Subject: Four-pin XLR cable socket for our rental stock

Hello,

We rent out cameras, lamps and intercom headsets. We need a female four-pin XLR connector for the end of a round cable, 200,000 a year, at a purchase price of 2.50 euros or less. Crews rewire them on location with a soldering iron and bare hands, so it should come apart into five loose pieces at most.

It must mate with our plugs to IEC 61076-2-103. These have four 1.6 mm pins, 66 degrees apart on an 8.2 mm circle, centred opposite the latch window. The key groove is 45 degrees from the window, on the side of pin 4. What enters the plug may be 15.8 mm across at most. Fully home, the plug's rim is 12.8 mm behind our contact face, and the window's edge is 1.8 mm in from the rim. The plug's bore is 15.9 to 16 mm. Pin 1 is 0 V and must connect first and part last.

Each contact carries 8 A at up to 30 V, with cores up to 1 mm². Cables are 4 to 7 mm thick. Their screen must carry on over the connector, or headsets hum. It has to lock by itself and release with a thumb push of 10 N or less. A 120 N tug on the cable mustn't part it or strain the joints. We count on 1,000 matings.

Please stay within 80 mm long, 25 mm across anywhere, and 45 g. It works from -20 to +60 °C, falls a metre onto concrete, and lies in dust (IP40 when wired and mated) but not in rain. It mustn't rattle near microphones.

The maker is a general connector firm. It has moulding for plastics and rubber, turning, milling, presswork, wire forming, die casting, plating and assembly, and buys in extrusions, glass seals, cut gaskets, screws and machined parts.

Regards,
Purchasing, equipment rental

---

**What a tug, a thumb and a soldering iron ask**

The 120 N tug runs from the cable jacket through the connector to the plug's window, and must bypass the solder joints. The thumb has 10 N. The crew has no screwdriver and may handle five pieces. Positions below are measured from the mating face.

**Locking to the plug**

1. **The latch pivots at the front.** The catch has to sink when the button goes down, so the pivot can't lie between them. The window's edge pulls the catch forward, about 3.3 mm above the pivot. With a pivot behind the button, at the same height, that pull would sink the catch and release it. With the pivot 3 mm behind the face, it lifts the catch until the tail bears on the shell.

2. **Levers.** The catch is 8 mm behind the pivot and the middle of the button 15.2 mm. An 8 degree swing moves the button 2.2 mm. The catch stands 0.92 mm proud and ends about 0.2 mm under the nose by the swing alone.

3. **A lug in the shell takes the pull.** It is 4.3 mm wide and 1.7 mm thick, and the latch's toe bears on it up to 1.6 mm from its root, when the toe is down on its shelf. 120 N × 1.6 mm / 2.07 mm³ = 93 MPa, which cast zinc carries. The latch's neck, 2.7 × 1.8 mm behind the toe, has 120 / 4.86 = 25 MPa and little bending.

4. **A folded leaf spring returns the latch.** It is 0.4 × 2.8 mm spring steel, estimated to give 3 N at rest and 5.5 N at full stroke. At the button that is 5.5 × 17 / 15.2 = 6.2 N. The load at rest also keeps the latch from rattling.

**Body and weight**

5. **The shell is die-cast zinc, nickel plated.** A plastic shell wouldn't carry the screen. Turned brass would, but key, lug and latch slot would each need machining, and the price rules that out. The shell is about 3.6 cm³, or 24 g of the 36 g total.

6. **The nut, here called the bushing, is PA6-GF30.** In zinc its 1.75 cm³ would add about 9 g and bring the connector to about 45 g, with nothing in hand under the limit.

7. **The thread is M17 × 1.** It fits over the inner parts and under a 20 mm bushing. At the thread relief the shell's wall is about 0.64 mm. That ring has 30 mm², so the tug adds 4 MPa.

**Four live paths and a screen**

8. **Contacts are stamped phosphor bronze, silver plated.** At 800,000 a year, turning and slotting each one costs too much. Two beams close to 1.17 mm on the 1.6 mm pin. With E = 110,000 MPa, 3 × 359 N·mm² × 0.215 mm / (5.5 mm)³ gives 1.4 N a beam. The strip has about 2 mΩ, so 8 A makes 0.13 W a contact, besides the loss at the touching faces.

9. **The insert spaces them.** It is PA6-GF30. Contacts stand 0.97 mm apart and 0.8 mm from the shell, or about 0.7 mm with the insert pushed aside. Contact 1 sits 1 mm ahead of the others.

10. **A sprung tag bonds the screen.** A soldered lead to the shell would tether it during rewiring. The tag's finger presses the bore with about 1.7 N and slides out with the insert. From shell to plug the screen has only the loose nose and the catch. A sprung contact there isn't in the model yet and must be added.

**Holding a cable of 4 to 7 mm**

11. **A three-jaw acetal chuck, closed by the bushing.** A saddle with two screws would make six loose pieces with shell, insert and bushing, and need a screwdriver. The chuck makes four and closes by hand.

12. **The cone presses right over the teeth.** It meets the jaws' knees at 30 degrees, and its thrust lands within the tooth row instead of bending the leaves inward. I estimate 100 N a jaw at 0.5 Nm. If the teeth hold 0.6 of that, 3 × 100 × 0.6 = 180 N.

13. **The clamp lies inside shell and bushing.** The chuck is 26.3 mm long. Its first 15 mm lie in the shell and the rest in the bushing, which keeps the closed connector to 70.3 mm.

14. **Dust and bending.** A TPU boot closes on the cable with six petals round a 3.2 mm hole. An NBR ring fills the gap at the plug's rim, against dust and rattle. A lip that wiped the plug's bore would take up more play, but at about 16.3 mm it would be 0.5 mm over the limit. This lip is 0.3 mm thick and measures about 15.6 mm when stretched on its seat, so only the flange touches the plug.

**Making the pieces**

- **Shell:** hot-chamber die casting on a long core, so the bore only widens toward the rear. The thread is cut afterwards.
- **Latch:** die cast in its own plane, from one outline with round corners, then nickel plated.
- **Insert:** moulded along its axis, with a slide for the latch channel. The gate sits on a flat sunk 0.45 mm under the collar, so its stub clears the bore.
- **Contacts, tag, spring:** stamped and bent from strip, with barbs in the cut edges. The tag is tinned. The spring is nickel plated and baked against hydrogen.
- **Ring:** compression moulded, parted off the sealing face.
- **Chuck:** moulded. The teeth form in pockets of the core, and the jaws spring out of them.
- **Bushing:** moulded with slides for the spigot, then tapped, which keeps the mould to a straight core.
- **Boot:** moulded in a split cavity, soft enough to strip off its core.

Nothing is bought as a finished part.

**Putting it together**

1. Set the latch's toe on the shelf behind the lug, swing it up into the slot, and stake the slot's edges from inside the bore. The latch is now captive.
2. Press contacts and tag into the insert from behind. Lay the spring in its channel and push its tang home.
3. Slide the insert into the shell. It lifts the latch, and the spring passes under the heel.
4. Stretch the ring over the nose into its groove.
5. Snap the boot onto the bushing and grease the cone.
6. Set the chuck behind the insert, its open side on the tab, and screw on the bushing.
7. Test pin grip, latch, screen bond and insulation.

**Against the brief**

- Pin pattern and key: met as drawn, with sockets 66 degrees apart on 8.2 mm and the key 45 degrees from the latch. Check with a plug gauge before cutting tools.
- Latch position: missed as drawn. The catch's back and the window's edge both lie at 11.0 mm, but the catch rises on an arc and needs about 0.2 mm of room there, of which the toe's play gives 0.1 mm. The catch's back must move about 0.3 mm forward, and tolerances are to be worked out before release.
- Nose 15.8 mm at most: met as drawn. It is cast to 15.7 mm, and plating makes it about 15.72 mm; cast to 15.8 mm it would end 0.02 mm over. The ring's soft lip also enters the plug, at about 15.6 mm. Rattle and dust are to be tested with this ring.
- Contact 1 first and last: met, by 1 mm.
- Length: met, 70.3 mm closed and about 73 mm on a 7 mm cable, of 80 mm.
- Width: met, 22.1 mm over button and bushing, of 25 mm.
- Mass: met, 36 g of 45 g.
- Loose pieces: met, four of five.
- Cores of 1 mm²: met, the solder cups are 2.7 mm wide inside.
- Cables of 4 to 7 mm: they pass the 8.4 mm throat, and the jaws rest at 2.4 mm at the last tooth. Grip to be tested.
- Locking by itself: to be tested with a plug once the catch's back is moved. The spring should then lift the catch into the window.
- Thumb force: met by calculation, 6.2 N at the button's middle and 5.5 × 17 / 11.4 = 8.2 N at its front edge.
- 120 N tug: latch, lug and the walls beside the thread hold by calculation; the thread and the cable grip are to be tested.
- 8 A, 30 V insulation, screen bond, 1,000 matings, temperature, drops, IP40 and rattle: to be tested. The screen first needs the contact named in 10.
- Price: not costed. Die casting, stamping and moulding serve it, but a costing against 2.50 euros is due before release.

**Weak spots still open**

- Mating force is still to be tested. The ring doesn't keep out water.
- The nose has 0.18 to 0.28 mm of play in the plug's bore, and only the ring's flange damps it. As drawn it meets the rim without squeeze, so the contact of 10 must also take up this play.
- The chuck's leaves may twist over at about 1.1 to 1.2 Nm, so the bushing is for hand tightening only. A strong hand can reach that too: the leaves must be stiffened or the torque limited. Thick cables may leave a small set in its sleeve.
- On a soft 4 mm cable the bushing may reach the shell's shoulder, which would limit the grip. The cone must then sit further forward.
- The bushing's wall is only about 1 mm beside the end of its thread. If a drop cracks it, it must be thickened.
- In the moulds for insert and chuck, some steel faces meet at under 1 degree. Watch for flash there.

design.py (build123d, millimetres) builds the pieces and their assembly, and ends with product, the parts list, where each made piece names the folder of its shop programs. Its other words: bodies: what moves as one, the first standing still; joins: how the copies of a body hold; joints: a tree, each at 0 in the pose drawn; holds_by: the pair that keeps a setting, or hand, or load; flexible: thin and springy; stops: copies that meet at the end of a range; followers: pushed along until they touch; springs: their two ends; order: each copy with the way it comes from, and how far; show: about six seconds of the product at work; stands: false if it is held, hung or bolted down; set: formed after fitting; comes_out: pulls right out; pushed: stays until it is moved on; limbs: a latch, tab or flap that bends as part of its piece; yearly: how many are made in a year; spec: the ratings, loads, sizes and flows of such a product; turn: leaves its place by turning.

FILE: design.py
"""Four-pin female XLR cable connector. Every piece lies along y; the mating face is at y = 0."""
from math import cos, radians, sin, tan

from build123d import *


DRAFT = 0.55  # of cores and hidden walls
TAPER = tan(radians(DRAFT))

# Mating face: XLR to IEC 61076-2-103. Seen from the front, socket 1 is on the right, and socket 4 and the key on the left
NOSE_R, NOSE_ROUND = 7.85, 0.8  # as cast; plated, the nose is about 15.72 across
KEY_ANGLE = -45
KEY_R, KEY_TOP, KEY_FLANK = 8.5, 0.4, 47
SOCKET_R, SOCKET_STEP, SOCKETS = 4.1, 66, 4
SOCKET_ANGLES = [180 + SOCKET_STEP * (i - (SOCKETS - 1) / 2) for i in range(SOCKETS)]
MOUTH_D, MOUTH_CHAMFER = 2.1, 0.2
THROAT_D, THROAT_ANGLE = 1.8, 20  # the mouth narrows to centre a pin of 1.6
LEAD = 1  # socket 1 makes first and breaks last

# Shell
BODY_R, BODY_ROUND = 9.6, 0.6
NOSE_END, RING_Y, SHOULDER_Y, BODY_END = 11.6, 12.1, 14, 32
GROOVE_R = 7.5  # seat of the ring
GRIP_Y, GRIP_PITCH, GRIP_DEPTH, GRIP_LAND, GRIPS = 24.8, 2.4, 0.25, 2.6, 2
SLOT_W, SLOT_Y, SLOT_END = 3.1, 4.9, 23.3
LUG_W, LUG_Z = 4.3, 2.8
LUG_T, SHELF_L = 1.7, 2  # the lug takes the pull on the latch, and its shelf carries the toe
SHELF_DROP = 0.2  # leaves the toe 0.3 of play between shelf and bore, as cast
BORE_R = 6.45
STEP_Y, STEP_R = 17, 7.05  # seat of the insert's collar
STAKE_Y, STAKE_L, STAKE_GAP, STAKE_Z = 15.4, 1.2, 2, 6.95  # two stakes keep the latch in when the insert is out
DENT_W, DENT_DEPTH = 1, 0.3  # where their metal comes from
THREAD_D, PITCH, SHELL_END = 17, 1, 41  # M17 x 1
RELIEF_R, RELIEF_W, RELIEF_LEAN, THREAD_CHAMFER = 7.85, 2, 0.05, 0.6  # the relief's walls lean for draft

# Latch: its swing sinks the catch by 1.1 and the middle of the button by 2.2
LATCH_W, LATCH_EDGE = 2.7, 0.2
PIVOT_Y, PIVOT_Z, TOE_R, SWING = 3, 5.1, 1.2, 8  # the toe rocks behind the lug
TRUNNION_R, TRUNNION_SPAN = 0.75, 4.3  # they pass the plug's thrust to the insert, and stay 0.25 clear of the bore
TONGUE_Y, TONGUE_Z = 5.5, 7.75
RAMP_Y, CATCH_Y, RAMP_ANGLE = 8.3, 11, 25
RAMP_Z = TONGUE_Z - 0.1
CATCH_Z = RAMP_Z + (CATCH_Y - RAMP_Y) * tan(radians(RAMP_ANGLE))  # before its corner is rounded
BUTTON_Y, BUTTON_END, BUTTON_Z = 14.4, 22, 11.15
RIDGE_PITCH, RIDGE_RISE, RIDGE_H, RIDGE_BACK, RIDGES = 1.9, 0.35, 0.55, 0.9, 3
NECK_Z, BELLY_Y, BELLY_Z = 7.2, 4.8, 4.5
HEEL_Y, TAIL_END, TAIL_Z, TAIL_T = 20, 24.4, 7, 0.8  # the tail stops it both ways, and its slope rides up on the insert
DROOP, RECESS_DEPTH = 8.5, 0.65  # without the insert it hangs on the stakes, by a recess in each flank

# Latch spring: about 3 N on the heel at rest and 5.5 N at full stroke
LEAF_T, LEAF_W, LEAF_R, LEAF_CORNER = 0.4, 2.8, 1.6, 0.5
LEAF_Y, LEAF_FOOT, LEAF_ARM = 6.6, 16.1, 14.4  # centre of the fold, and the legs
LEAF_ANGLE, LEAF_FREE = 4, 11  # the arm's rise as fitted, and how much further it opens when free
TANG_W, TANG_L = 2, 2.5  # the foot's barbed end is pressed into the insert

# Insert
PLAY, INSERT_DRAFT = 0.1, 0.7  # in the shell, on the radius at the back of nose and collar
INSERT_END, FACE_T = 26, 1.1
NOTCH_W, NOTCH_Z = 4.6, 2.6
NOTCH_END = PIVOT_Y + TRUNNION_R + 0.15  # its shoulders back the trunnions
POCKET_W, POCKET_Z, POCKET_DRAFT = 3, -1.2, 1  # for the spring
POCKET_Y, POCKET_END = LEAF_Y - LEAF_R - LEAF_T - TANG_L - 0.2, LEAF_Y + LEAF_FOOT
HEEL_Z = POCKET_Z + 2 * (LEAF_R + LEAF_T) + (HEEL_Y - LEAF_Y) * tan(radians(LEAF_ANGLE))
TAIL_PLAY = 0.6  # the tail never rubs
SEAT_L, PRESS, BITE = 3, 0.06, 0.2  # where stampings are gripped, and how deep their barbs go
FENCE_T, FENCE_FROM, FENCE_TO = 1, 1.8, 5.6  # walls between the solder cups, as long as these
TAB_W, TAB_H = 4.2, 2  # keys the chuck
GATE_FLAT = 0.45  # under the collar: it sinks the gate, so that a vestige of 0.5 clears the bore

# Socket contact, with z outward from the pin's axis. Its beams close to 1.17 and press a pin of 1.6 with 1.4 N each;
# their lips open wider than the insert's throat
STRIP_T, STRIP_R, CONTACT_W = 0.3, 0.6, 3.3
CONTACT_Y, FLOOR_Z, WALL_Z = 1.3, -1.3, 1.05
BEAM_L, BEAM_ANGLE, BEAM_ROOT = 5, 9, 0.5
LIP_L, LIP_ANGLE = 0.75, 25
BARB_PITCH, BARBS, CUP_L = 1.4, 2, 4
BEAM_Z, ROOM_Z = FLOOR_Z + STRIP_R + STRIP_T, WALL_Z + 0.15
BARB_Z = ROOM_Z + BITE
CHANNEL_Y, CONTACT_L = LIP_L + BEAM_L + BEAM_ROOT, INSERT_END + CUP_L - CONTACT_Y

# Ground tag, beside socket 1: an eye for the screen, a barbed shank, and a finger that presses the shell's bore with 1.7 N
TAG_ANGLE, TAG_Z, TAG_T, TAG_W, TAG_BEND_R = 38, 5, 0.4, 2.2, 1
SHANK_Y, TAG_END, EYE_D = 22, 30.5, 1.2
FINGER_W, FINGER_Y, FINGER_L, FINGER_ANGLE, FINGER_FREE = 1.1, 21.5, 7.5, 9, 3.5
FINGER_TIP, FINGER_TIP_ANGLE = 1.6, 25  # leads it over the step in the bore

# Sealing ring: the plug's bore passes over its lip, and the rim meets its flange; it damps rattle and dust, and holds no water
RING_R, RING_LIP_R, RING_LIP_W = 9.2, 7.6, 0.7  # stretched on its seat, the lip is about 15.6 across
RING_BORE_R = GROOVE_R - 0.2  # it holds by its own stretch

# Bushing, from its mouth, which is screwed tight against the shell
BUSH_Y = BODY_END
BUSH_R, BUSH_MID_R, BUSH_END_R, BUSH_L, BUSH_ROUND = 10, 9.65, 8.75, 17, 0.4
RIBS, FLUTES_A_BAY, RIB_R, RIB_PHASE = 5, 2, 1.4, 12
RIB_CREST = [(9.97, 0.6), (9.85, 12), (9.3, BUSH_L)]
FLUTE_W, FLUTE_Y, FLUTE_R = 2.5, 4.5, 9.55
TAP_L, LEAD_IN = 10.5, 0.2
CONE_Y, CONE_ANGLE, CONE_END_R = 12.5, 30, 4.2  # closes the chuck, greased so as not to twist it; its throat passes a cable of 8
INLET_CHAMFER = 1  # leads the cable in from the boot
SPIGOT_R, SPIGOT_L, BEAD_Y, BEAD_H = 6.9, 3.5, 1.5, 0.5  # the boot snaps over it

# Boot, from the end of the bushing
BOOT_Y = BUSH_Y + BUSH_L
BOOT_R, BAND_L, BOOT_ANGLE = 8.6, 4, 6.5
PANEL_W, PANEL_L, PANEL_DEPTH = 8.5, 1.8, 0.2
FOLDS, FOLD_PITCH, FOLD_GAP, FOLD_DEPTH = 6, 2.05, 0.8, 1
BOOT_L, TAIL_R, TIP_R = 21.3, 5.8, 5.2
BOOT_BORE_R, TIP_BORE_R = 5.8, 4.6  # room for the petals beside a cable of 8
SEAL_D, SEAL_T, SEAL_DEPTH, PETALS, SLIT_W = 3.2, 0.6, 2, 6, 0.4  # a funnel of petals that fold back on the cable

# Chuck, from the back of the insert: a collet. The cone presses on the jaws' knees, right over the teeth, so the thread sets the grip:
# about 100 N a jaw at 0.5 Nm, hand tight. The bushing then meets the shell on a cable of 3.5, and stops 3.9 short on one of 8
CHUCK_R, CHUCK_WALL, SLEEVE_L = 7.05, 1, 5
JAW_ANGLES, JAW_W, JAW_TEETH_W, JAW_TIP_W, JAW_FILLET = (180, 60, 300), 7.2, 2.8, 2.7, 2
FLEX_T, FLEX_W, FLEX_END, FLEX_Z, FLEX_ANGLE = 1.8, 6.8, 14, 6.8, 6  # each jaw stands on a flat leaf, which bears the cone's thrust and drag
BACK_R, KNEE_R, JAW_TIP_R = 6.2, 4.5, 3  # the jaws' backs fit the shell's bore on the thickest cable
CLAMP_TRAVEL = 0.15  # the cone meets the empty jaws so far before it is home
KNEE_Y = BUSH_Y + CLAMP_TRAVEL + CONE_Y + ((THREAD_D - PITCH) / 2 - KNEE_R) / tan(radians(CONE_ANGLE)) - INSERT_END
TEETH_D, TEETH, TOOTH_L, TOOTH_H, TOOTH_STEP = 2.4, 4, 1, 0.35, 0.12  # the steps lie level on a cable of 6.5
TEETH_Y = KNEE_Y - 2.4
TEETH_END, CHUCK_L = TEETH_Y + (TEETH - 1) * TOOTH_L, TEETH_Y + TEETH * TOOTH_L
JAW_SPREAD, JAW_CLOSE = 8, 1  # degrees
OPEN_W = TAB_W + 0.2  # the open side takes the insert's tab

AXIS_Z = BUSH_R


def across(y):
    """The plane square to the axis at y; its normal points to the mating face."""
    return Plane.XZ.offset(-y)


def bore_r(y):
    """Radius of the shell's bore at y, in the nose."""
    return BORE_R + y * TAPER


def seat_r(y):
    """Radius of the shell's bore at y, behind the step."""
    return STEP_R + (y - STEP_Y) * TAPER


def swung(y, z, angle):
    """Where a point of the latch lies when the button is pressed through angle."""
    arm = Vector(y - PIVOT_Y, z - PIVOT_Z).rotate(Axis.Z, -angle)
    return PIVOT_Y + arm.X, PIVOT_Z + arm.Y


def barbed(half, start, end):
    """One edge of a strip from start to end, (across, along), with a barb that enters toward end."""
    return [(half, start), (half, start + (end - start) * 0.25), (half + BITE, start + (end - start) * 0.3), (half + BITE, start + (end - start) * 0.45), (half - BITE, end)]


def strip(edge):
    """The outline of a strip from one of its two like edges."""
    return [*edge, *[(-x, y) for x, y in reversed(edge)]]


def shell_bore():
    """The stepped bore."""
    with BuildPart() as bore:
        with BuildSketch():
            Polygon((0, 0), (BORE_R, 0), (bore_r(STEP_Y), STEP_Y), (STEP_R, STEP_Y), (seat_r(SHELL_END), SHELL_END), (0, SHELL_END), align=None)
        revolve(axis=Axis.Y)
        with BuildSketch(across(0)), Locations((0, LUG_Z)):
            RectangleRounded(LUG_W, NOSE_R, 0.3, align=(Align.CENTER, Align.MIN))
        extrude(amount=-LUG_T, taper=2, mode=Mode.SUBTRACT)
        with BuildSketch(across(LUG_T)), Locations((0, LUG_Z + 0.1)):
            RectangleRounded(LUG_W - 0.2, PIVOT_Z - TOE_R - SHELF_DROP - LUG_Z - 0.1, 0.3, align=(Align.CENTER, Align.MIN))
        extrude(amount=-SHELF_L, taper=2, mode=Mode.SUBTRACT)
    return bore.part


def shell_blank():
    """The shell before it is staked."""
    thread_r, thread_y = THREAD_D / 2, BODY_END + RELIEF_W
    with BuildPart() as shell:
        # nose, ring groove, body and threaded end
        with BuildSketch():
            with BuildLine():
                FilletPolyline((0, 0), (NOSE_R, 0), (NOSE_R, NOSE_END), radius=NOSE_ROUND)
                Polyline((NOSE_R, NOSE_END), (GROOVE_R, RING_Y), (GROOVE_R, SHOULDER_Y))
                FilletPolyline((GROOVE_R, SHOULDER_Y), (BODY_R, SHOULDER_Y), (BODY_R, BODY_END - RELIEF_LEAN), radius=BODY_ROUND)
                Polyline((BODY_R, BODY_END - RELIEF_LEAN), (RELIEF_R, BODY_END + RELIEF_LEAN), (RELIEF_R, thread_y - RELIEF_LEAN), (thread_r, thread_y),
                         (thread_r, SHELL_END - THREAD_CHAMFER), (thread_r - THREAD_CHAMFER, SHELL_END), (0, SHELL_END), (0, 0))
            make_face()
        revolve(axis=Axis.Y)
        # guide key, with a lead-in
        with BuildSketch(across(NOSE_END).rotated((0, KEY_ANGLE, 0))), Locations((0, KEY_R)):
            Trapezoid(KEY_TOP + 2 * tan(radians(KEY_FLANK)), 1, 90 - KEY_FLANK, align=(Align.CENTER, Align.MAX))
        key = extrude(amount=NOSE_END, mode=Mode.PRIVATE)
        with BuildSketch():
            Polygon((0, 0), (NOSE_R - NOSE_ROUND, 0), (KEY_R + 0.1, NOSE_ROUND), (KEY_R + 0.1, NOSE_END), (0, NOSE_END), align=None)
        add(key & revolve(axis=Axis.Y, mode=Mode.PRIVATE))
        # grip steps, which stop at a land on each side
        with BuildSketch():
            for y in (GRIP_Y + i * GRIP_PITCH for i in range(GRIPS)):
                Polygon((BODY_R, y), (BODY_R + 1, y), (BODY_R + 1, y + GRIP_PITCH), (BODY_R, y + GRIP_PITCH), (BODY_R - GRIP_DEPTH, y + GRIP_PITCH - 0.15), align=None)
        steps = revolve(axis=Axis.Y, mode=Mode.PRIVATE)
        add(steps - Box(4 * BODY_R, 2 * SHELL_END, GRIP_LAND, mode=Mode.PRIVATE), mode=Mode.SUBTRACT)
        # latch slot
        with BuildSketch(Plane.XY.offset(BORE_R - 0.5)), Locations((0, SLOT_Y)):
            RectangleRounded(SLOT_W, SLOT_END - SLOT_Y, 0.2, align=(Align.CENTER, Align.MIN))
        extrude(amount=BODY_R, taper=-3, mode=Mode.SUBTRACT)
        add(shell_bore(), mode=Mode.SUBTRACT)
    return shell.part


def make_shell():
    """With the latch in place, both edges of the slot are staked into its flanks from inside the bore."""
    with BuildPart() as shell:
        add(shell_blank())
        with BuildSketch(across(STAKE_Y)):
            with Locations((STAKE_GAP / 2, STAKE_Z)):
                Rectangle(SLOT_W - STAKE_GAP, STAKE_Z, align=(Align.MIN, Align.MAX))
            Circle(bore_r(STAKE_Y + STAKE_L), mode=Mode.SUBTRACT)
            mirror(about=Plane.YZ)
        extrude(amount=-STAKE_L)
        with BuildSketch(across(STAKE_Y)):
            with Locations((SLOT_W / 2 + 0.3, 0)):
                Rectangle(DENT_W, BODY_R, align=Align.MIN)
            Circle(bore_r(STAKE_Y) + DENT_DEPTH, mode=Mode.INTERSECT)
            mirror(about=Plane.YZ)
        extrude(amount=-STAKE_L, mode=Mode.SUBTRACT)
    return shell.part


def make_latch():
    """One outline of (y, z, corner radius), on a round toe."""
    ridges = []
    for i in range(RIDGES):
        y, z = BUTTON_END - RIDGE_BACK - (RIDGES - 1 - i) * RIDGE_PITCH, BUTTON_Z + (i + 1) * RIDGE_RISE
        ridges += [(y - RIDGE_PITCH / 2, z - RIDGE_RISE / 2 - RIDGE_H, 0.6), (y, z, 0.6)]
    corners = [(PIVOT_Y, PIVOT_Z + TOE_R, 0), (TONGUE_Y, PIVOT_Z + TOE_R, 0.4),  # toe
               (TONGUE_Y, TONGUE_Z, 0.6), (RAMP_Y - 1.4, TONGUE_Z, 3), (RAMP_Y, RAMP_Z, 0.5),  # tongue
               (CATCH_Y, CATCH_Z, 0.25), (CATCH_Y, NECK_Z, 0.4),  # catch
               (BUTTON_Y, NECK_Z, 0.4), (BUTTON_Y, BUTTON_Z - 0.5, 1.2), (BUTTON_Y + 1.1, BUTTON_Z, 0.7),  # button
               *ridges, (BUTTON_END, z - 0.35, 0.6), (BUTTON_END, TAIL_Z, 0.4),
               (TAIL_END, TAIL_Z, 0.3), (TAIL_END, TAIL_Z - TAIL_T, 0.4),  # tail
               (HEEL_Y, HEEL_Z, 0.5), (HEEL_Y - 2, BELLY_Z, 3), (BELLY_Y, BELLY_Z, 3),  # heel, on the spring
               (PIVOT_Y, PIVOT_Z - TOE_R, 0)]
    front, back = STAKE_Y - 0.1, STAKE_Y + STAKE_L + 0.7
    recess = [swung(front, STAKE_Z, -DROOP), swung(back, STAKE_Z, -DROOP)]
    recess += [(y, BORE_R - 0.3) for y, _ in reversed(recess)]
    with BuildPart() as latch:
        with BuildSketch(Plane.YZ):
            with BuildLine():
                FilletPolyline(*[c[:2] for c in corners], radius=[c[2] for c in corners], close=True)
            make_face()
            with Locations((PIVOT_Y, PIVOT_Z)):
                Circle(TOE_R)
        extrude(amount=LATCH_W / 2, both=True)
        fillet(latch.faces().filter_by(Plane.YZ).edges(), LATCH_EDGE)
        with BuildSketch(Plane.YZ), Locations((PIVOT_Y, PIVOT_Z)):
            Circle(TRUNNION_R)
        extrude(amount=TRUNNION_SPAN / 2, both=True)
        with BuildSketch(Plane.YZ.offset(LATCH_W / 2)):
            Polygon(*reversed(recess), align=None)
        flank = extrude(amount=-RECESS_DEPTH, taper=2, mode=Mode.SUBTRACT)
        mirror(flank, Plane.YZ, mode=Mode.SUBTRACT)
    return latch.part


def make_latch_spring():
    """A folded leaf, about the centre of its fold."""
    r = LEAF_R + LEAF_T / 2
    with BuildPart() as spring:
        with BuildSketch(Plane.YZ):
            with BuildLine():
                fold = CenterArc((0, 0), r, 90 + LEAF_ANGLE, 180 - LEAF_ANGLE)
                PolarLine(fold @ 0, LEAF_ARM, LEAF_ANGLE)
                PolarLine(fold @ 1, LEAF_FOOT, 0)
            trace(line_width=LEAF_T)
        extrude(amount=LEAF_W / 2, both=True)
        fillet(spring.edges().filter_by(lambda e: e.length < 2 * LEAF_T and e.center().Y > r and e.center().Z > 0), LEAF_CORNER)
        with BuildSketch(Plane.XY.offset(-LEAF_R)):
            Polygon(*strip(barbed(TANG_W / 2, LEAF_FOOT, LEAF_FOOT + TANG_L)), align=None)
        extrude(amount=-LEAF_T)
    return spring.part


def socket_places(lead=0):
    """Sockets 1 to 4 on the mating face; all but the first are set back by lead."""
    return [Rot(0, angle, 0) * Pos(0, lead if i else 0, SOCKET_R) for i, angle in enumerate(SOCKET_ANGLES)]


def contact_room():
    """The room for one contact. It grips at a straight seat, whose floor steps up in front as a stop, and whose roof steps up behind to pass the barbs."""
    seat_y = CONTACT_Y + CHANNEL_Y
    with BuildPart() as room:
        for y, length, taper, rise, roof in ((seat_y, seat_y - FACE_T, DRAFT, STRIP_T, ROOM_Z), (seat_y, -SEAT_L, 0, 0, ROOM_Z),
                                             (seat_y + SEAT_L, seat_y + SEAT_L - INSERT_END - CUP_L - LEAD, -DRAFT, 0, BARB_Z + PRESS)):
            with BuildSketch(across(y)) as section:
                with Locations((0, (FLOOR_Z + rise + roof) / 2)):
                    Rectangle(CONTACT_W - PRESS, roof - FLOOR_Z - rise - PRESS)
                fillet(section.vertices().group_by(Axis.Y)[0], STRIP_R + STRIP_T - (PRESS + rise) / 2)
            extrude(amount=length, taper=taper)
    return room.part


def insert_rooms():
    """All that is open to the back: the contacts' rooms, the slot for the spring's tang, and the T-slot of the ground tag."""
    with BuildPart() as rooms:
        with Locations(*socket_places(LEAD)):
            add(contact_room())
        with BuildSketch(across(POCKET_END)), Locations((0, POCKET_Z)):
            Rectangle(TANG_W - PRESS, LEAF_T, align=(Align.CENTER, Align.MIN))
        extrude(amount=POCKET_END - INSERT_END)
        for y, width, height, taper in ((SHANK_Y, TAG_W - PRESS, TAG_T, 0), (FINGER_Y - FINGER_L - FINGER_TIP - 0.5, FINGER_W + 0.1, STEP_R + 0.2 - TAG_Z, -DRAFT)):
            with BuildSketch(across(y).rotated((0, TAG_ANGLE, 0))), Locations((0, TAG_Z)):
                Rectangle(width, height, align=(Align.CENTER, Align.MIN))
            extrude(amount=y - INSERT_END, taper=taper)
    return rooms.part


def latch_channel():
    """The notch for lug and trunnions, the spring's pocket, and the sloping ledge that ends the stroke."""
    heel, tail = swung(HEEL_Y, HEEL_Z, SWING), swung(TAIL_END, TAIL_Z - TAIL_T, SWING)
    ledge = [(y, heel[1] + (y - heel[0]) * (tail[1] - heel[1]) / (tail[0] - heel[0])) for y in (POCKET_END, TAIL_END + TAIL_PLAY)]
    with BuildPart() as channel:
        with BuildSketch(Plane.XY.offset(POCKET_Z)), Locations((0, POCKET_Y)):
            Rectangle(POCKET_W, TAIL_END + TAIL_PLAY - 0.1 - POCKET_Y, align=(Align.CENTER, Align.MIN))
        extrude(amount=BODY_R - POCKET_Z, taper=-POCKET_DRAFT)
        with BuildSketch(Plane.YZ):
            Polygon((POCKET_END, POCKET_Z), (INSERT_END, POCKET_Z), *reversed(ledge), align=None)
        extrude(amount=POCKET_W, both=True, mode=Mode.SUBTRACT)
        with BuildSketch(Plane.XY.offset(NOTCH_Z)), Locations((0, NOTCH_END)):
            Rectangle(NOTCH_W, NOTCH_END + 1, align=(Align.CENTER, Align.MAX))
        extrude(amount=BODY_R - NOTCH_Z, taper=-DRAFT)
    return channel.part

def make_insert():
    nose_r, collar_r, taper = bore_r(STEP_Y) - PLAY, seat_r(INSERT_END) - PLAY, tan(radians(INSERT_DRAFT))
    face_r = nose_r - STEP_Y * taper
    with BuildPart() as insert:
        with BuildSketch():
            Polygon((0, 0), (face_r - 0.1, 0), (face_r, 0.1), (nose_r, STEP_Y), (collar_r - (INSERT_END - STEP_Y) * taper, STEP_Y),
                    (collar_r, INSERT_END), (0, INSERT_END), align=None)
        revolve(axis=Axis.Y)
        # flat for the gate, whose draft runs it out on the nose
        with BuildSketch(Plane.YZ):
            Polygon((0, -BODY_R), (INSERT_END, -BODY_R), *[(y, GATE_FLAT - collar_r + (INSERT_END - y) * TAPER) for y in (INSERT_END, 0)], align=None)
        extrude(amount=BODY_R, both=True, mode=Mode.SUBTRACT)
        # walls between the solder cups, and the tab that keys the chuck
        for angle in SOCKET_ANGLES[:-1]:
            with BuildSketch(across(INSERT_END).rotated((0, angle + SOCKET_STEP / 2, 0))), Locations((0, FENCE_FROM)):
                Rectangle(FENCE_T, FENCE_TO - FENCE_FROM, align=(Align.CENTER, Align.MIN))
            extrude(amount=-CUP_L - LEAD, taper=DRAFT)
        with BuildSketch(across(INSERT_END)):
            Circle(CHUCK_R - 0.1)
            Circle(CHUCK_R - CHUCK_WALL - 0.2, mode=Mode.SUBTRACT)
            Rectangle(TAB_W, BODY_R, align=(Align.CENTER, Align.MIN), mode=Mode.INTERSECT)
        extrude(amount=-TAB_H, taper=DRAFT)
        add([insert_rooms(), latch_channel()], mode=Mode.SUBTRACT)
        with Locations(*[place * Rot(90, 0, 0) for place in socket_places()]):
            CounterSinkHole(THROAT_D / 2, MOUTH_D / 2, FACE_T + LEAD, THROAT_ANGLE)
            CounterSinkHole(THROAT_D / 2, MOUTH_D / 2 + MOUTH_CHAMFER, FACE_T, 90)
    return insert.part


def wall_edge():
    """The top edge of a contact's wall, (y, z) from front to back: barbs, each higher than the one before, then the solder cup."""
    barbs = [(CHANNEL_Y + (i + along) * BARB_PITCH, z) for i in range(BARBS) for top in [BARB_Z - (BARBS - 1 - i) * 0.1] for along, z in ((0, WALL_Z), (0.7, top), (0.9, top))]
    return [*barbs, (CHANNEL_Y + BARBS * BARB_PITCH, WALL_Z), (CONTACT_L - 1, WALL_Z), (CONTACT_L, WALL_Z - 1)]


def make_contact():
    """A channel with two sprung beams in front and a solder cup behind; y = 0 at its lips."""
    wall_x = (CONTACT_W - STRIP_T) / 2
    crest_x = wall_x - BEAM_L * tan(radians(BEAM_ANGLE))
    with BuildPart() as contact:
        with BuildSketch(across(CHANNEL_Y)):
            with BuildLine():
                floor = FLOOR_Z + STRIP_T / 2
                FilletPolyline((-wall_x, BARB_Z), (-wall_x, floor), (wall_x, floor), (wall_x, BARB_Z), radius=STRIP_R + STRIP_T / 2)
            trace(line_width=STRIP_T)
        extrude(amount=CHANNEL_Y - CONTACT_L)
        with BuildSketch(Plane.YZ):
            Polygon(*wall_edge(), (CONTACT_L, BARB_Z + 1), (CHANNEL_Y, BARB_Z + 1), align=None)
        extrude(amount=CONTACT_W, both=True, mode=Mode.SUBTRACT)
        with BuildSketch(Plane.XY.offset(BEAM_Z)):
            with BuildLine():
                FilletPolyline((wall_x, CHANNEL_Y), (wall_x, LIP_L + BEAM_L), (crest_x, LIP_L), (crest_x + LIP_L * tan(radians(LIP_ANGLE)), 0), radius=STRIP_R + STRIP_T / 2)
            trace(line_width=STRIP_T)
        mirror(extrude(amount=WALL_Z - BEAM_Z), Plane.YZ)
    return contact.part


def tag_edge():
    """One edge of the ground tag's flat part, from the eye to the barbed shank."""
    return [(TAG_W / 2 - 0.4, TAG_END), (TAG_W / 2, TAG_END - 0.4), *barbed(TAG_W / 2, INSERT_END - 1, SHANK_Y)]


def make_ground_tag():
    """A strip with z outward from its seat."""
    middle = TAG_T / 2
    crest = Vector(FINGER_Y - FINGER_L, middle + FINGER_L * tan(radians(FINGER_ANGLE)))
    with BuildPart() as tag:
        with BuildSketch():
            Polygon(*strip(tag_edge()), align=None)
            with Locations((0, TAG_END - EYE_D)):
                Circle(EYE_D / 2, mode=Mode.SUBTRACT)
        extrude(amount=TAG_T, dir=(0, 0, 1))
        with BuildSketch(Plane.YZ):
            with BuildLine():
                FilletPolyline((SHANK_Y, middle), (FINGER_Y, middle), crest, crest - Vector(1, tan(radians(FINGER_TIP_ANGLE))) * FINGER_TIP, radius=TAG_BEND_R + middle)
            trace(line_width=TAG_T)
        extrude(amount=FINGER_W / 2, both=True)
    return tag.part


def make_sealing_ring():
    width = SHOULDER_Y - RING_Y
    with BuildPart() as ring:
        with BuildSketch() as section:
            Polygon((RING_BORE_R, 0), (RING_LIP_R, 0), (RING_LIP_R, RING_LIP_W), (RING_R, RING_LIP_W), (RING_R, width), (RING_BORE_R, width), align=None)
            fillet(section.vertices().group_by(Axis.X)[-1], 0.55)
            fillet(section.vertices().sort_by_distance((RING_LIP_R, 0, 0))[0], 0.15)
        revolve(axis=Axis.Y)
    return ring.part


def flex_z(y):
    """The flat back of a jaw at y, from the axis."""
    return FLEX_Z - (y - SLEEVE_L) * tan(radians(FLEX_ANGLE))


def jaw_planes():
    """The middle plane of each jaw, for outlines of (y, distance from the axis)."""
    return [Plane(Rot(0, angle, 0) * Plane.YZ.location) for angle in JAW_ANGLES]


def chuck_bore(toothed=True):
    """The inside of the chuck: the sleeve, and under each jaw a flat that runs along leaf and wedge to saw teeth that face the insert."""
    roots = [(TEETH_Y + i * TOOTH_L, TEETH_D / 2 + TOOTH_H + (TEETH - 1 - i) * TOOTH_STEP) for i in range(TEETH)]
    teeth = [p for y, z in roots[:-1] for p in ((y, z), (y, z - TOOTH_H))] if toothed else roots[:1]
    inner = CHUCK_R - CHUCK_WALL
    with BuildPart() as bore:
        with BuildSketch():
            Polygon((0, 0), (inner, 0), (inner - SLEEVE_L * TAPER, SLEEVE_L), (inner - 0.55, FLEX_END), (JAW_TIP_R - 0.5, TEETH_END), (0, TEETH_END), align=None)
        revolve(axis=Axis.Y)
        with BuildSketch(*jaw_planes()):
            Polygon((SLEEVE_L, inner), *[(y, flex_z(y) - FLEX_T) for y in (SLEEVE_L + 1, FLEX_END)], *teeth, roots[-1], (TEETH_END, inner), align=None)
        extrude(amount=CHUCK_R, both=True, mode=Mode.SUBTRACT)
    return bore.part


def make_chuck():
    with BuildPart() as chuck:
        # sleeve, three jaws with round roots and narrow heads, and the open side
        with BuildSketch(across(0)):
            Circle(CHUCK_R + 1)
        extrude(amount=-SLEEVE_L)
        with BuildSketch(*[Plane(Rot(0, angle, 0)).offset(TEETH_D / 2) for angle in JAW_ANGLES]) as jaws:
            Polygon(*strip([(JAW_W / 2, SLEEVE_L), (FLEX_W / 2, FLEX_END), (JAW_TEETH_W / 2, TEETH_Y), (JAW_TIP_W / 2, CHUCK_L)]), align=None)
            Rectangle(JAW_W + 3 * JAW_FILLET, SLEEVE_L, align=(Align.CENTER, Align.MIN))
            fillet(jaws.vertices().sort_by_distance((0, SLEEVE_L, 0))[:2], JAW_FILLET)
        extrude(amount=CHUCK_R)
        with BuildSketch():
            Polygon(*strip([(OPEN_W / 2, 0), (OPEN_W / 2 + 0.1, SLEEVE_L + JAW_FILLET)]), align=None)
        extrude(amount=2 * CHUCK_R, mode=Mode.SUBTRACT)
        # the outside falls away behind the knee, more steeply than the cone, and ends in a funnel for the cable
        with BuildSketch():
            Polygon((0, 0), (CHUCK_R, 0), (CHUCK_R - SLEEVE_L * TAPER, SLEEVE_L), (BACK_R, FLEX_END), (KNEE_R, KNEE_Y), (JAW_TIP_R, CHUCK_L),
                    (JAW_TIP_R - 0.5, CHUCK_L), (0, TEETH_END - 0.3), align=None)
        revolve(axis=Axis.Y, mode=Mode.INTERSECT)
        # flat backs
        with BuildSketch(*jaw_planes()):
            Polygon((SLEEVE_L, CHUCK_R), *[(y, flex_z(y)) for y in (SLEEVE_L + 2, CHUCK_L)], (CHUCK_L, CHUCK_R), align=None)
        extrude(amount=JAW_W, both=True, mode=Mode.SUBTRACT)
        add(chuck_bore(), mode=Mode.SUBTRACT)
    return chuck.part


def spigot_line(y):
    """The outside of the bushing's beaded spigot, (r, y) from its root at y."""
    return [(SPIGOT_R, y), (SPIGOT_R, y + BEAD_Y), (SPIGOT_R + BEAD_H, y + BEAD_Y), (SPIGOT_R + BEAD_H, y + BEAD_Y + 0.5), (SPIGOT_R - BEAD_H, y + SPIGOT_L)]


def cone_line():
    """The inside of the bushing behind its thread, (r, y): the cone, and the chamfered throat that the cable passes."""
    core_r, end = (THREAD_D - PITCH) / 2, BUSH_L + SPIGOT_L
    y = CONE_Y + (core_r - CONE_END_R) / tan(radians(CONE_ANGLE))
    return [(core_r, CONE_Y), (CONE_END_R, y), (CONE_END_R - (end - y) * TAPER, end - INLET_CHAMFER), (CONE_END_R + INLET_CHAMFER, end), (0, end)]


def make_bushing():
    end, thread_r = BUSH_L + SPIGOT_L, THREAD_D / 2
    with BuildPart() as bushing:
        with BuildSketch() as section:
            with BuildLine():
                ThreePointArc((BUSH_R, 0), (BUSH_MID_R, BUSH_L / 2), (BUSH_END_R, BUSH_L))
                Polyline((BUSH_END_R, BUSH_L), *spigot_line(BUSH_L), (0, end), (0, 0), (BUSH_R, 0))
            make_face()
            fillet(section.vertices().sort_by_distance((BUSH_R, 0, 0))[0], BUSH_ROUND)
        revolve(axis=Axis.Y)
        # grip: five round ribs, and two flat flutes in each bay
        places = RIBS * (FLUTES_A_BAY + 1)
        for i in range(places):
            turn = Rot(0, RIB_PHASE + i * 360 / places, 0)
            if i % (FLUTES_A_BAY + 1):
                with BuildSketch(Plane(turn * Pos(0, FLUTE_Y, FLUTE_R) * Rot(-DRAFT, 0, 0))):
                    RectangleRounded(FLUTE_W, BUSH_L / 2, 0.6, align=(Align.CENTER, Align.MIN))
                extrude(amount=1, taper=-20, mode=Mode.SUBTRACT)
            else:
                with BuildSketch(*[turn * across(y).location * Pos(0, r - RIB_R) for r, y in RIB_CREST]):
                    Circle(RIB_R)
                loft(ruled=True)
        # thread and cone
        with BuildSketch():
            Polygon((0, 0), (thread_r + LEAD_IN, 0), (thread_r, LEAD_IN), (thread_r, TAP_L), (thread_r - PITCH / 2, TAP_L), *cone_line(), align=None)
        revolve(axis=Axis.Y, mode=Mode.SUBTRACT)
    return bushing.part


def boot_bore():
    """The inside of the boot, up to the funnel of petals."""
    with BuildPart() as bore:
        with BuildSketch():
            Polygon((0, 0), *spigot_line(0), (BOOT_BORE_R, SPIGOT_L), (TIP_BORE_R, BOOT_L - SEAL_T - 0.5), (TIP_BORE_R - 0.4, BOOT_L - SEAL_T - 0.5),
                    (SEAL_D / 2, BOOT_L - SEAL_DEPTH - SEAL_T), (0, BOOT_L - SEAL_DEPTH - SEAL_T), align=None)
        revolve(axis=Axis.Y)
    return bore.part


def boot_mouth():
    """The funnel that the cable enters, and the slits between its petals."""
    mouth_r = TIP_BORE_R - 0.5
    with BuildPart() as mouth:
        with BuildSketch():
            Polygon((0, BOOT_L - SEAL_DEPTH - SEAL_T), (SEAL_D / 2, BOOT_L - SEAL_DEPTH - SEAL_T), (SEAL_D / 2, BOOT_L - SEAL_DEPTH), (mouth_r, BOOT_L), (0, BOOT_L), align=None)
        revolve(axis=Axis.Y)
        with BuildSketch(across(BOOT_L)), PolarLocations(0, PETALS):
            Rectangle(mouth_r - 0.1, SLIT_W, align=(Align.MIN, Align.CENTER))
        extrude(amount=SEAL_DEPTH + SEAL_T)
    return mouth.part


def make_boot():
    def crest(y, depth=0):
        return BOOT_R - y * tan(radians(BOOT_ANGLE)) - depth, y

    folds = []
    for y in (BAND_L + i * FOLD_PITCH for i in range(FOLDS)):
        folds += [crest(y), crest(y + 0.1, FOLD_DEPTH), crest(y + FOLD_GAP - 0.1, FOLD_DEPTH), crest(y + FOLD_GAP)]
    last_y = BAND_L + FOLDS * FOLD_PITCH
    with BuildPart() as boot:
        with BuildSketch() as section:
            outline = [crest(0), *folds, crest(last_y), (TAIL_R, last_y + 0.1), (TIP_R, BOOT_L)]
            Polygon((0, 0), *outline, (0, BOOT_L), align=None)
            for r, y in outline[1:]:
                on_crest = abs(r - crest(y)[0]) < 0.01 or y == BOOT_L
                fillet(section.vertices().sort_by_distance((r, y, 0))[0], 0.5 if on_crest else 0.25)
        revolve(axis=Axis.Y)
        # sunk panel on the band
        with BuildSketch(), Locations((0, BAND_L / 2)):
            RectangleRounded(PANEL_W, PANEL_L, 0.5)
        panel = extrude(amount=BOOT_R, mode=Mode.PRIVATE)
        with BuildSketch():
            Polygon((0, 0), crest(0, PANEL_DEPTH), crest(BAND_L, PANEL_DEPTH), (0, BAND_L), align=None)
        add([panel - revolve(axis=Axis.Y, mode=Mode.PRIVATE), boot_bore(), boot_mouth()], mode=Mode.SUBTRACT)
    return boot.part


if __name__ == "__main__":
    axis = Location((0, 0, AXIS_Z))
    contact = make_contact()
    assembly = Compound(children=[
        axis * make_shell(),  # Shell-1
        axis * make_insert(),  # Insert-1
        *[axis * place * Pos(0, CONTACT_Y, 0) * contact for place in socket_places(LEAD)],  # Contact
        axis * Rot(0, TAG_ANGLE, 0) * Pos(0, 0, TAG_Z) * make_ground_tag(),  # Ground tag-1
        axis * make_latch(),  # Latch-1
        axis * Pos(0, LEAF_Y, POCKET_Z + LEAF_R + LEAF_T) * make_latch_spring(),  # Latch spring-1
        axis * Pos(0, RING_Y, 0) * make_sealing_ring(),  # Sealing ring-1
        axis * Pos(0, INSERT_END, 0) * make_chuck(),  # Chuck-1
        axis * Pos(0, BUSH_Y, 0) * make_bushing(),  # Bushing-1
        axis * Pos(0, BOOT_Y, 0) * make_boot(),  # Boot-1
    ])


def jaw(n, x0, x1, z0, z1):
    """A jaw of the chuck as a limb: the cable spreads it, and the bushing's cone bends it in."""
    a, r, y = radians(JAW_ANGLES[n - 1]), FLEX_Z - FLEX_T / 2, SLEEVE_L + JAW_FILLET
    return {"name": f"jaw {n}", "of": "Chuck-1", "box": [[x0, y, z0], [x1, CHUCK_L + 1, z1]], "at": [r * sin(a), INSERT_END + y, AXIS_Z + r * cos(a)], "axis": [-cos(a), 0, sin(a)], "range": [-JAW_SPREAD, JAW_CLOSE]}


PIVOT = {"at": [0, PIVOT_Y, AXIS_Z + PIVOT_Z], "axis": [-1, 0, 0]}
CONTACTS = [f"Contact-{i + 1}" for i in range(SOCKETS)]
product = {
    "name": "Four-pin female XLR cable connector",
    "yearly": 200000,
    "pieces": {
        "Shell": {"folder": "shell", "material": "zinc", "finish": "nickel", "set": True,  # ZnAl4Cu1, as is the latch
                  "threads": [{"male": True, "d": THREAD_D, "pitch": PITCH, "from": [0, BODY_END + RELIEF_W, 0], "to": [0, SHELL_END, 0]}]},
        "Insert": {"folder": "insert", "material": "PA6-GF30", "finish": "#2b2c2e plastic"},
        "Contact": {"folder": "contact", "material": "phosphor bronze", "finish": "silver"},
        "Ground tag": {"folder": "ground_tag", "material": "phosphor bronze", "finish": "tin", "flexible": True},
        "Latch": {"folder": "latch", "material": "zinc", "finish": "nickel"},
        "Latch spring": {"folder": "latch_spring", "material": "spring steel", "finish": "nickel", "flexible": True},
        "Sealing ring": {"folder": "sealing_ring", "material": "rubber NBR", "finish": "black rubber"},
        "Chuck": {"folder": "chuck", "material": "acetal (POM)", "finish": "black plastic"},
        "Bushing": {"folder": "bushing", "material": "PA6-GF30", "finish": "#2b2c2e plastic",  # tapped, for want of an unscrewing core
                    "threads": [{"male": False, "d": THREAD_D, "pitch": PITCH, "from": [0, 0, 0], "to": [0, TAP_L, 0]}]},
        "Boot": {"folder": "boot", "material": "TPU", "finish": "black rubber"},
    },
    "bodies": {"shell": ["Shell-1"], "latch": ["Latch-1"], "bushing": ["Bushing-1", "Boot-1"]},
    # barbs keep the pressed stampings in the insert when it is out for soldering
    "joins": [*[[c, "Insert-1", "press"] for c in (*CONTACTS, "Ground tag-1", "Latch spring-1")], ["Boot-1", "Bushing-1", "snap"]],
    "joints": [
        # the toe rocks between lug, shelf and bore, with the insert's shoulders behind its trunnions
        {"name": "press", "type": "hinge", "on": "shell", "moves": "latch", **PIVOT, "range": [0, SWING]},
        # the fine thread locks itself, loaded by the jaws on the cable, or without one by the shell's shoulder
        {"name": "unscrew", "type": "screw", "on": "shell", "moves": "bushing", "at": [0, BUSH_Y, AXIS_Z], "axis": [0, 1, 0], "pitch": PITCH,
         "range": [0, 360 * (SHELL_END - BUSH_Y) / PITCH], "comes_out": True, "holds_by": ["Bushing-1", "jaw 1"]},
    ],
    "stops": [{"joint": "press", "at": 0, "between": ["Latch-1", "Shell-1"]}, {"joint": "press", "at": SWING, "between": ["Latch-1", "Insert-1"]},
              {"joint": "unscrew", "at": 0, "between": ["Bushing-1", "Shell-1"]}],
    "limbs": [jaw(1, -JAW_W / 2, JAW_W / 2, -CHUCK_R - 1, -1.1), jaw(2, 0, CHUCK_R, -1.1, CHUCK_R), jaw(3, -CHUCK_R, 0, -1.1, CHUCK_R)],
    # the jaws spring back to 0 by themselves, and only a cable, which isn't drawn, spreads them further
    "followers": [{"joint": f"jaw {n}", "between": [f"jaw {n}", "Bushing-1"], "pushed": True} for n in (1, 2, 3)],
    "springs": [{"copy": "Latch spring-1", "from": ["shell", [0, POCKET_END, AXIS_Z + POCKET_Z]], "to": ["latch", [0, HEEL_Y, AXIS_Z + HEEL_Z]]}],
    "order": [
        {"put": ["Shell-1"]},
        {"put": ["Latch-1"], "turn": {**PIVOT, "angle": 20}, "path": [[0, 2.5, 0], [0, 0, -1.5], [0, 45, 0]]},  # toe on the shelf, swung up, and staked
        {"group": "insert", "steps": [{"put": ["Insert-1"]}, {"put": [*CONTACTS, "Ground tag-1"], "from": [0, 1, 0], "travel": 30},
                                      {"put": ["Latch spring-1"], "path": [[0, -TANG_L - 0.1, 0], [0, 0, 9]]}]},
        {"put": ["@insert"], "from": [0, 1, 0], "travel": 45},
        {"put": ["Sealing ring-1"], "from": [0, -1, 0], "travel": 16},  # stretched over key and catch
        {"put": ["Chuck-1"], "from": [0, 1, 0], "travel": 20},
        {"group": "bushing", "steps": [{"put": ["Bushing-1"]}, {"put": ["Boot-1"], "from": [0, 1, 0], "travel": 8}]},
        {"put": ["@bushing"], "from": [0, 1, 0], "travel": 27},  # screwed on
    ],
    "show": [{"move": {"press": SWING}, "seconds": 0.8}, {"move": {"press": 0}, "seconds": 0.5},
             {"move": {"unscrew": 1800}, "seconds": 1.8}, {"move": {"unscrew": 0}, "seconds": 1.8},
             {"move": {"press": SWING}, "seconds": 0.7}, {"move": {"press": 0}, "seconds": 0.4}],
    "stands": False,  # it is held in the hand, or hangs between plug and cable
    "spec": {"size": [2 * BUSH_R, BOOT_Y + BOOT_L, None], "grams": 36, "ip": 40,  # only when wired and mated
             "loads": [{"joint": "press", "newtons": 70},
                       {"on": "Latch-1", "newtons": 200, "way": [0, -1, 0], "at": [0, CATCH_Y, AXIS_Z + (NOSE_R + CATCH_Z) / 2]},
                       {"on": "Bushing-1", "newtons": 200, "way": [0, 1, 0], "at": [0, BOOT_Y, AXIS_Z]}]},
}
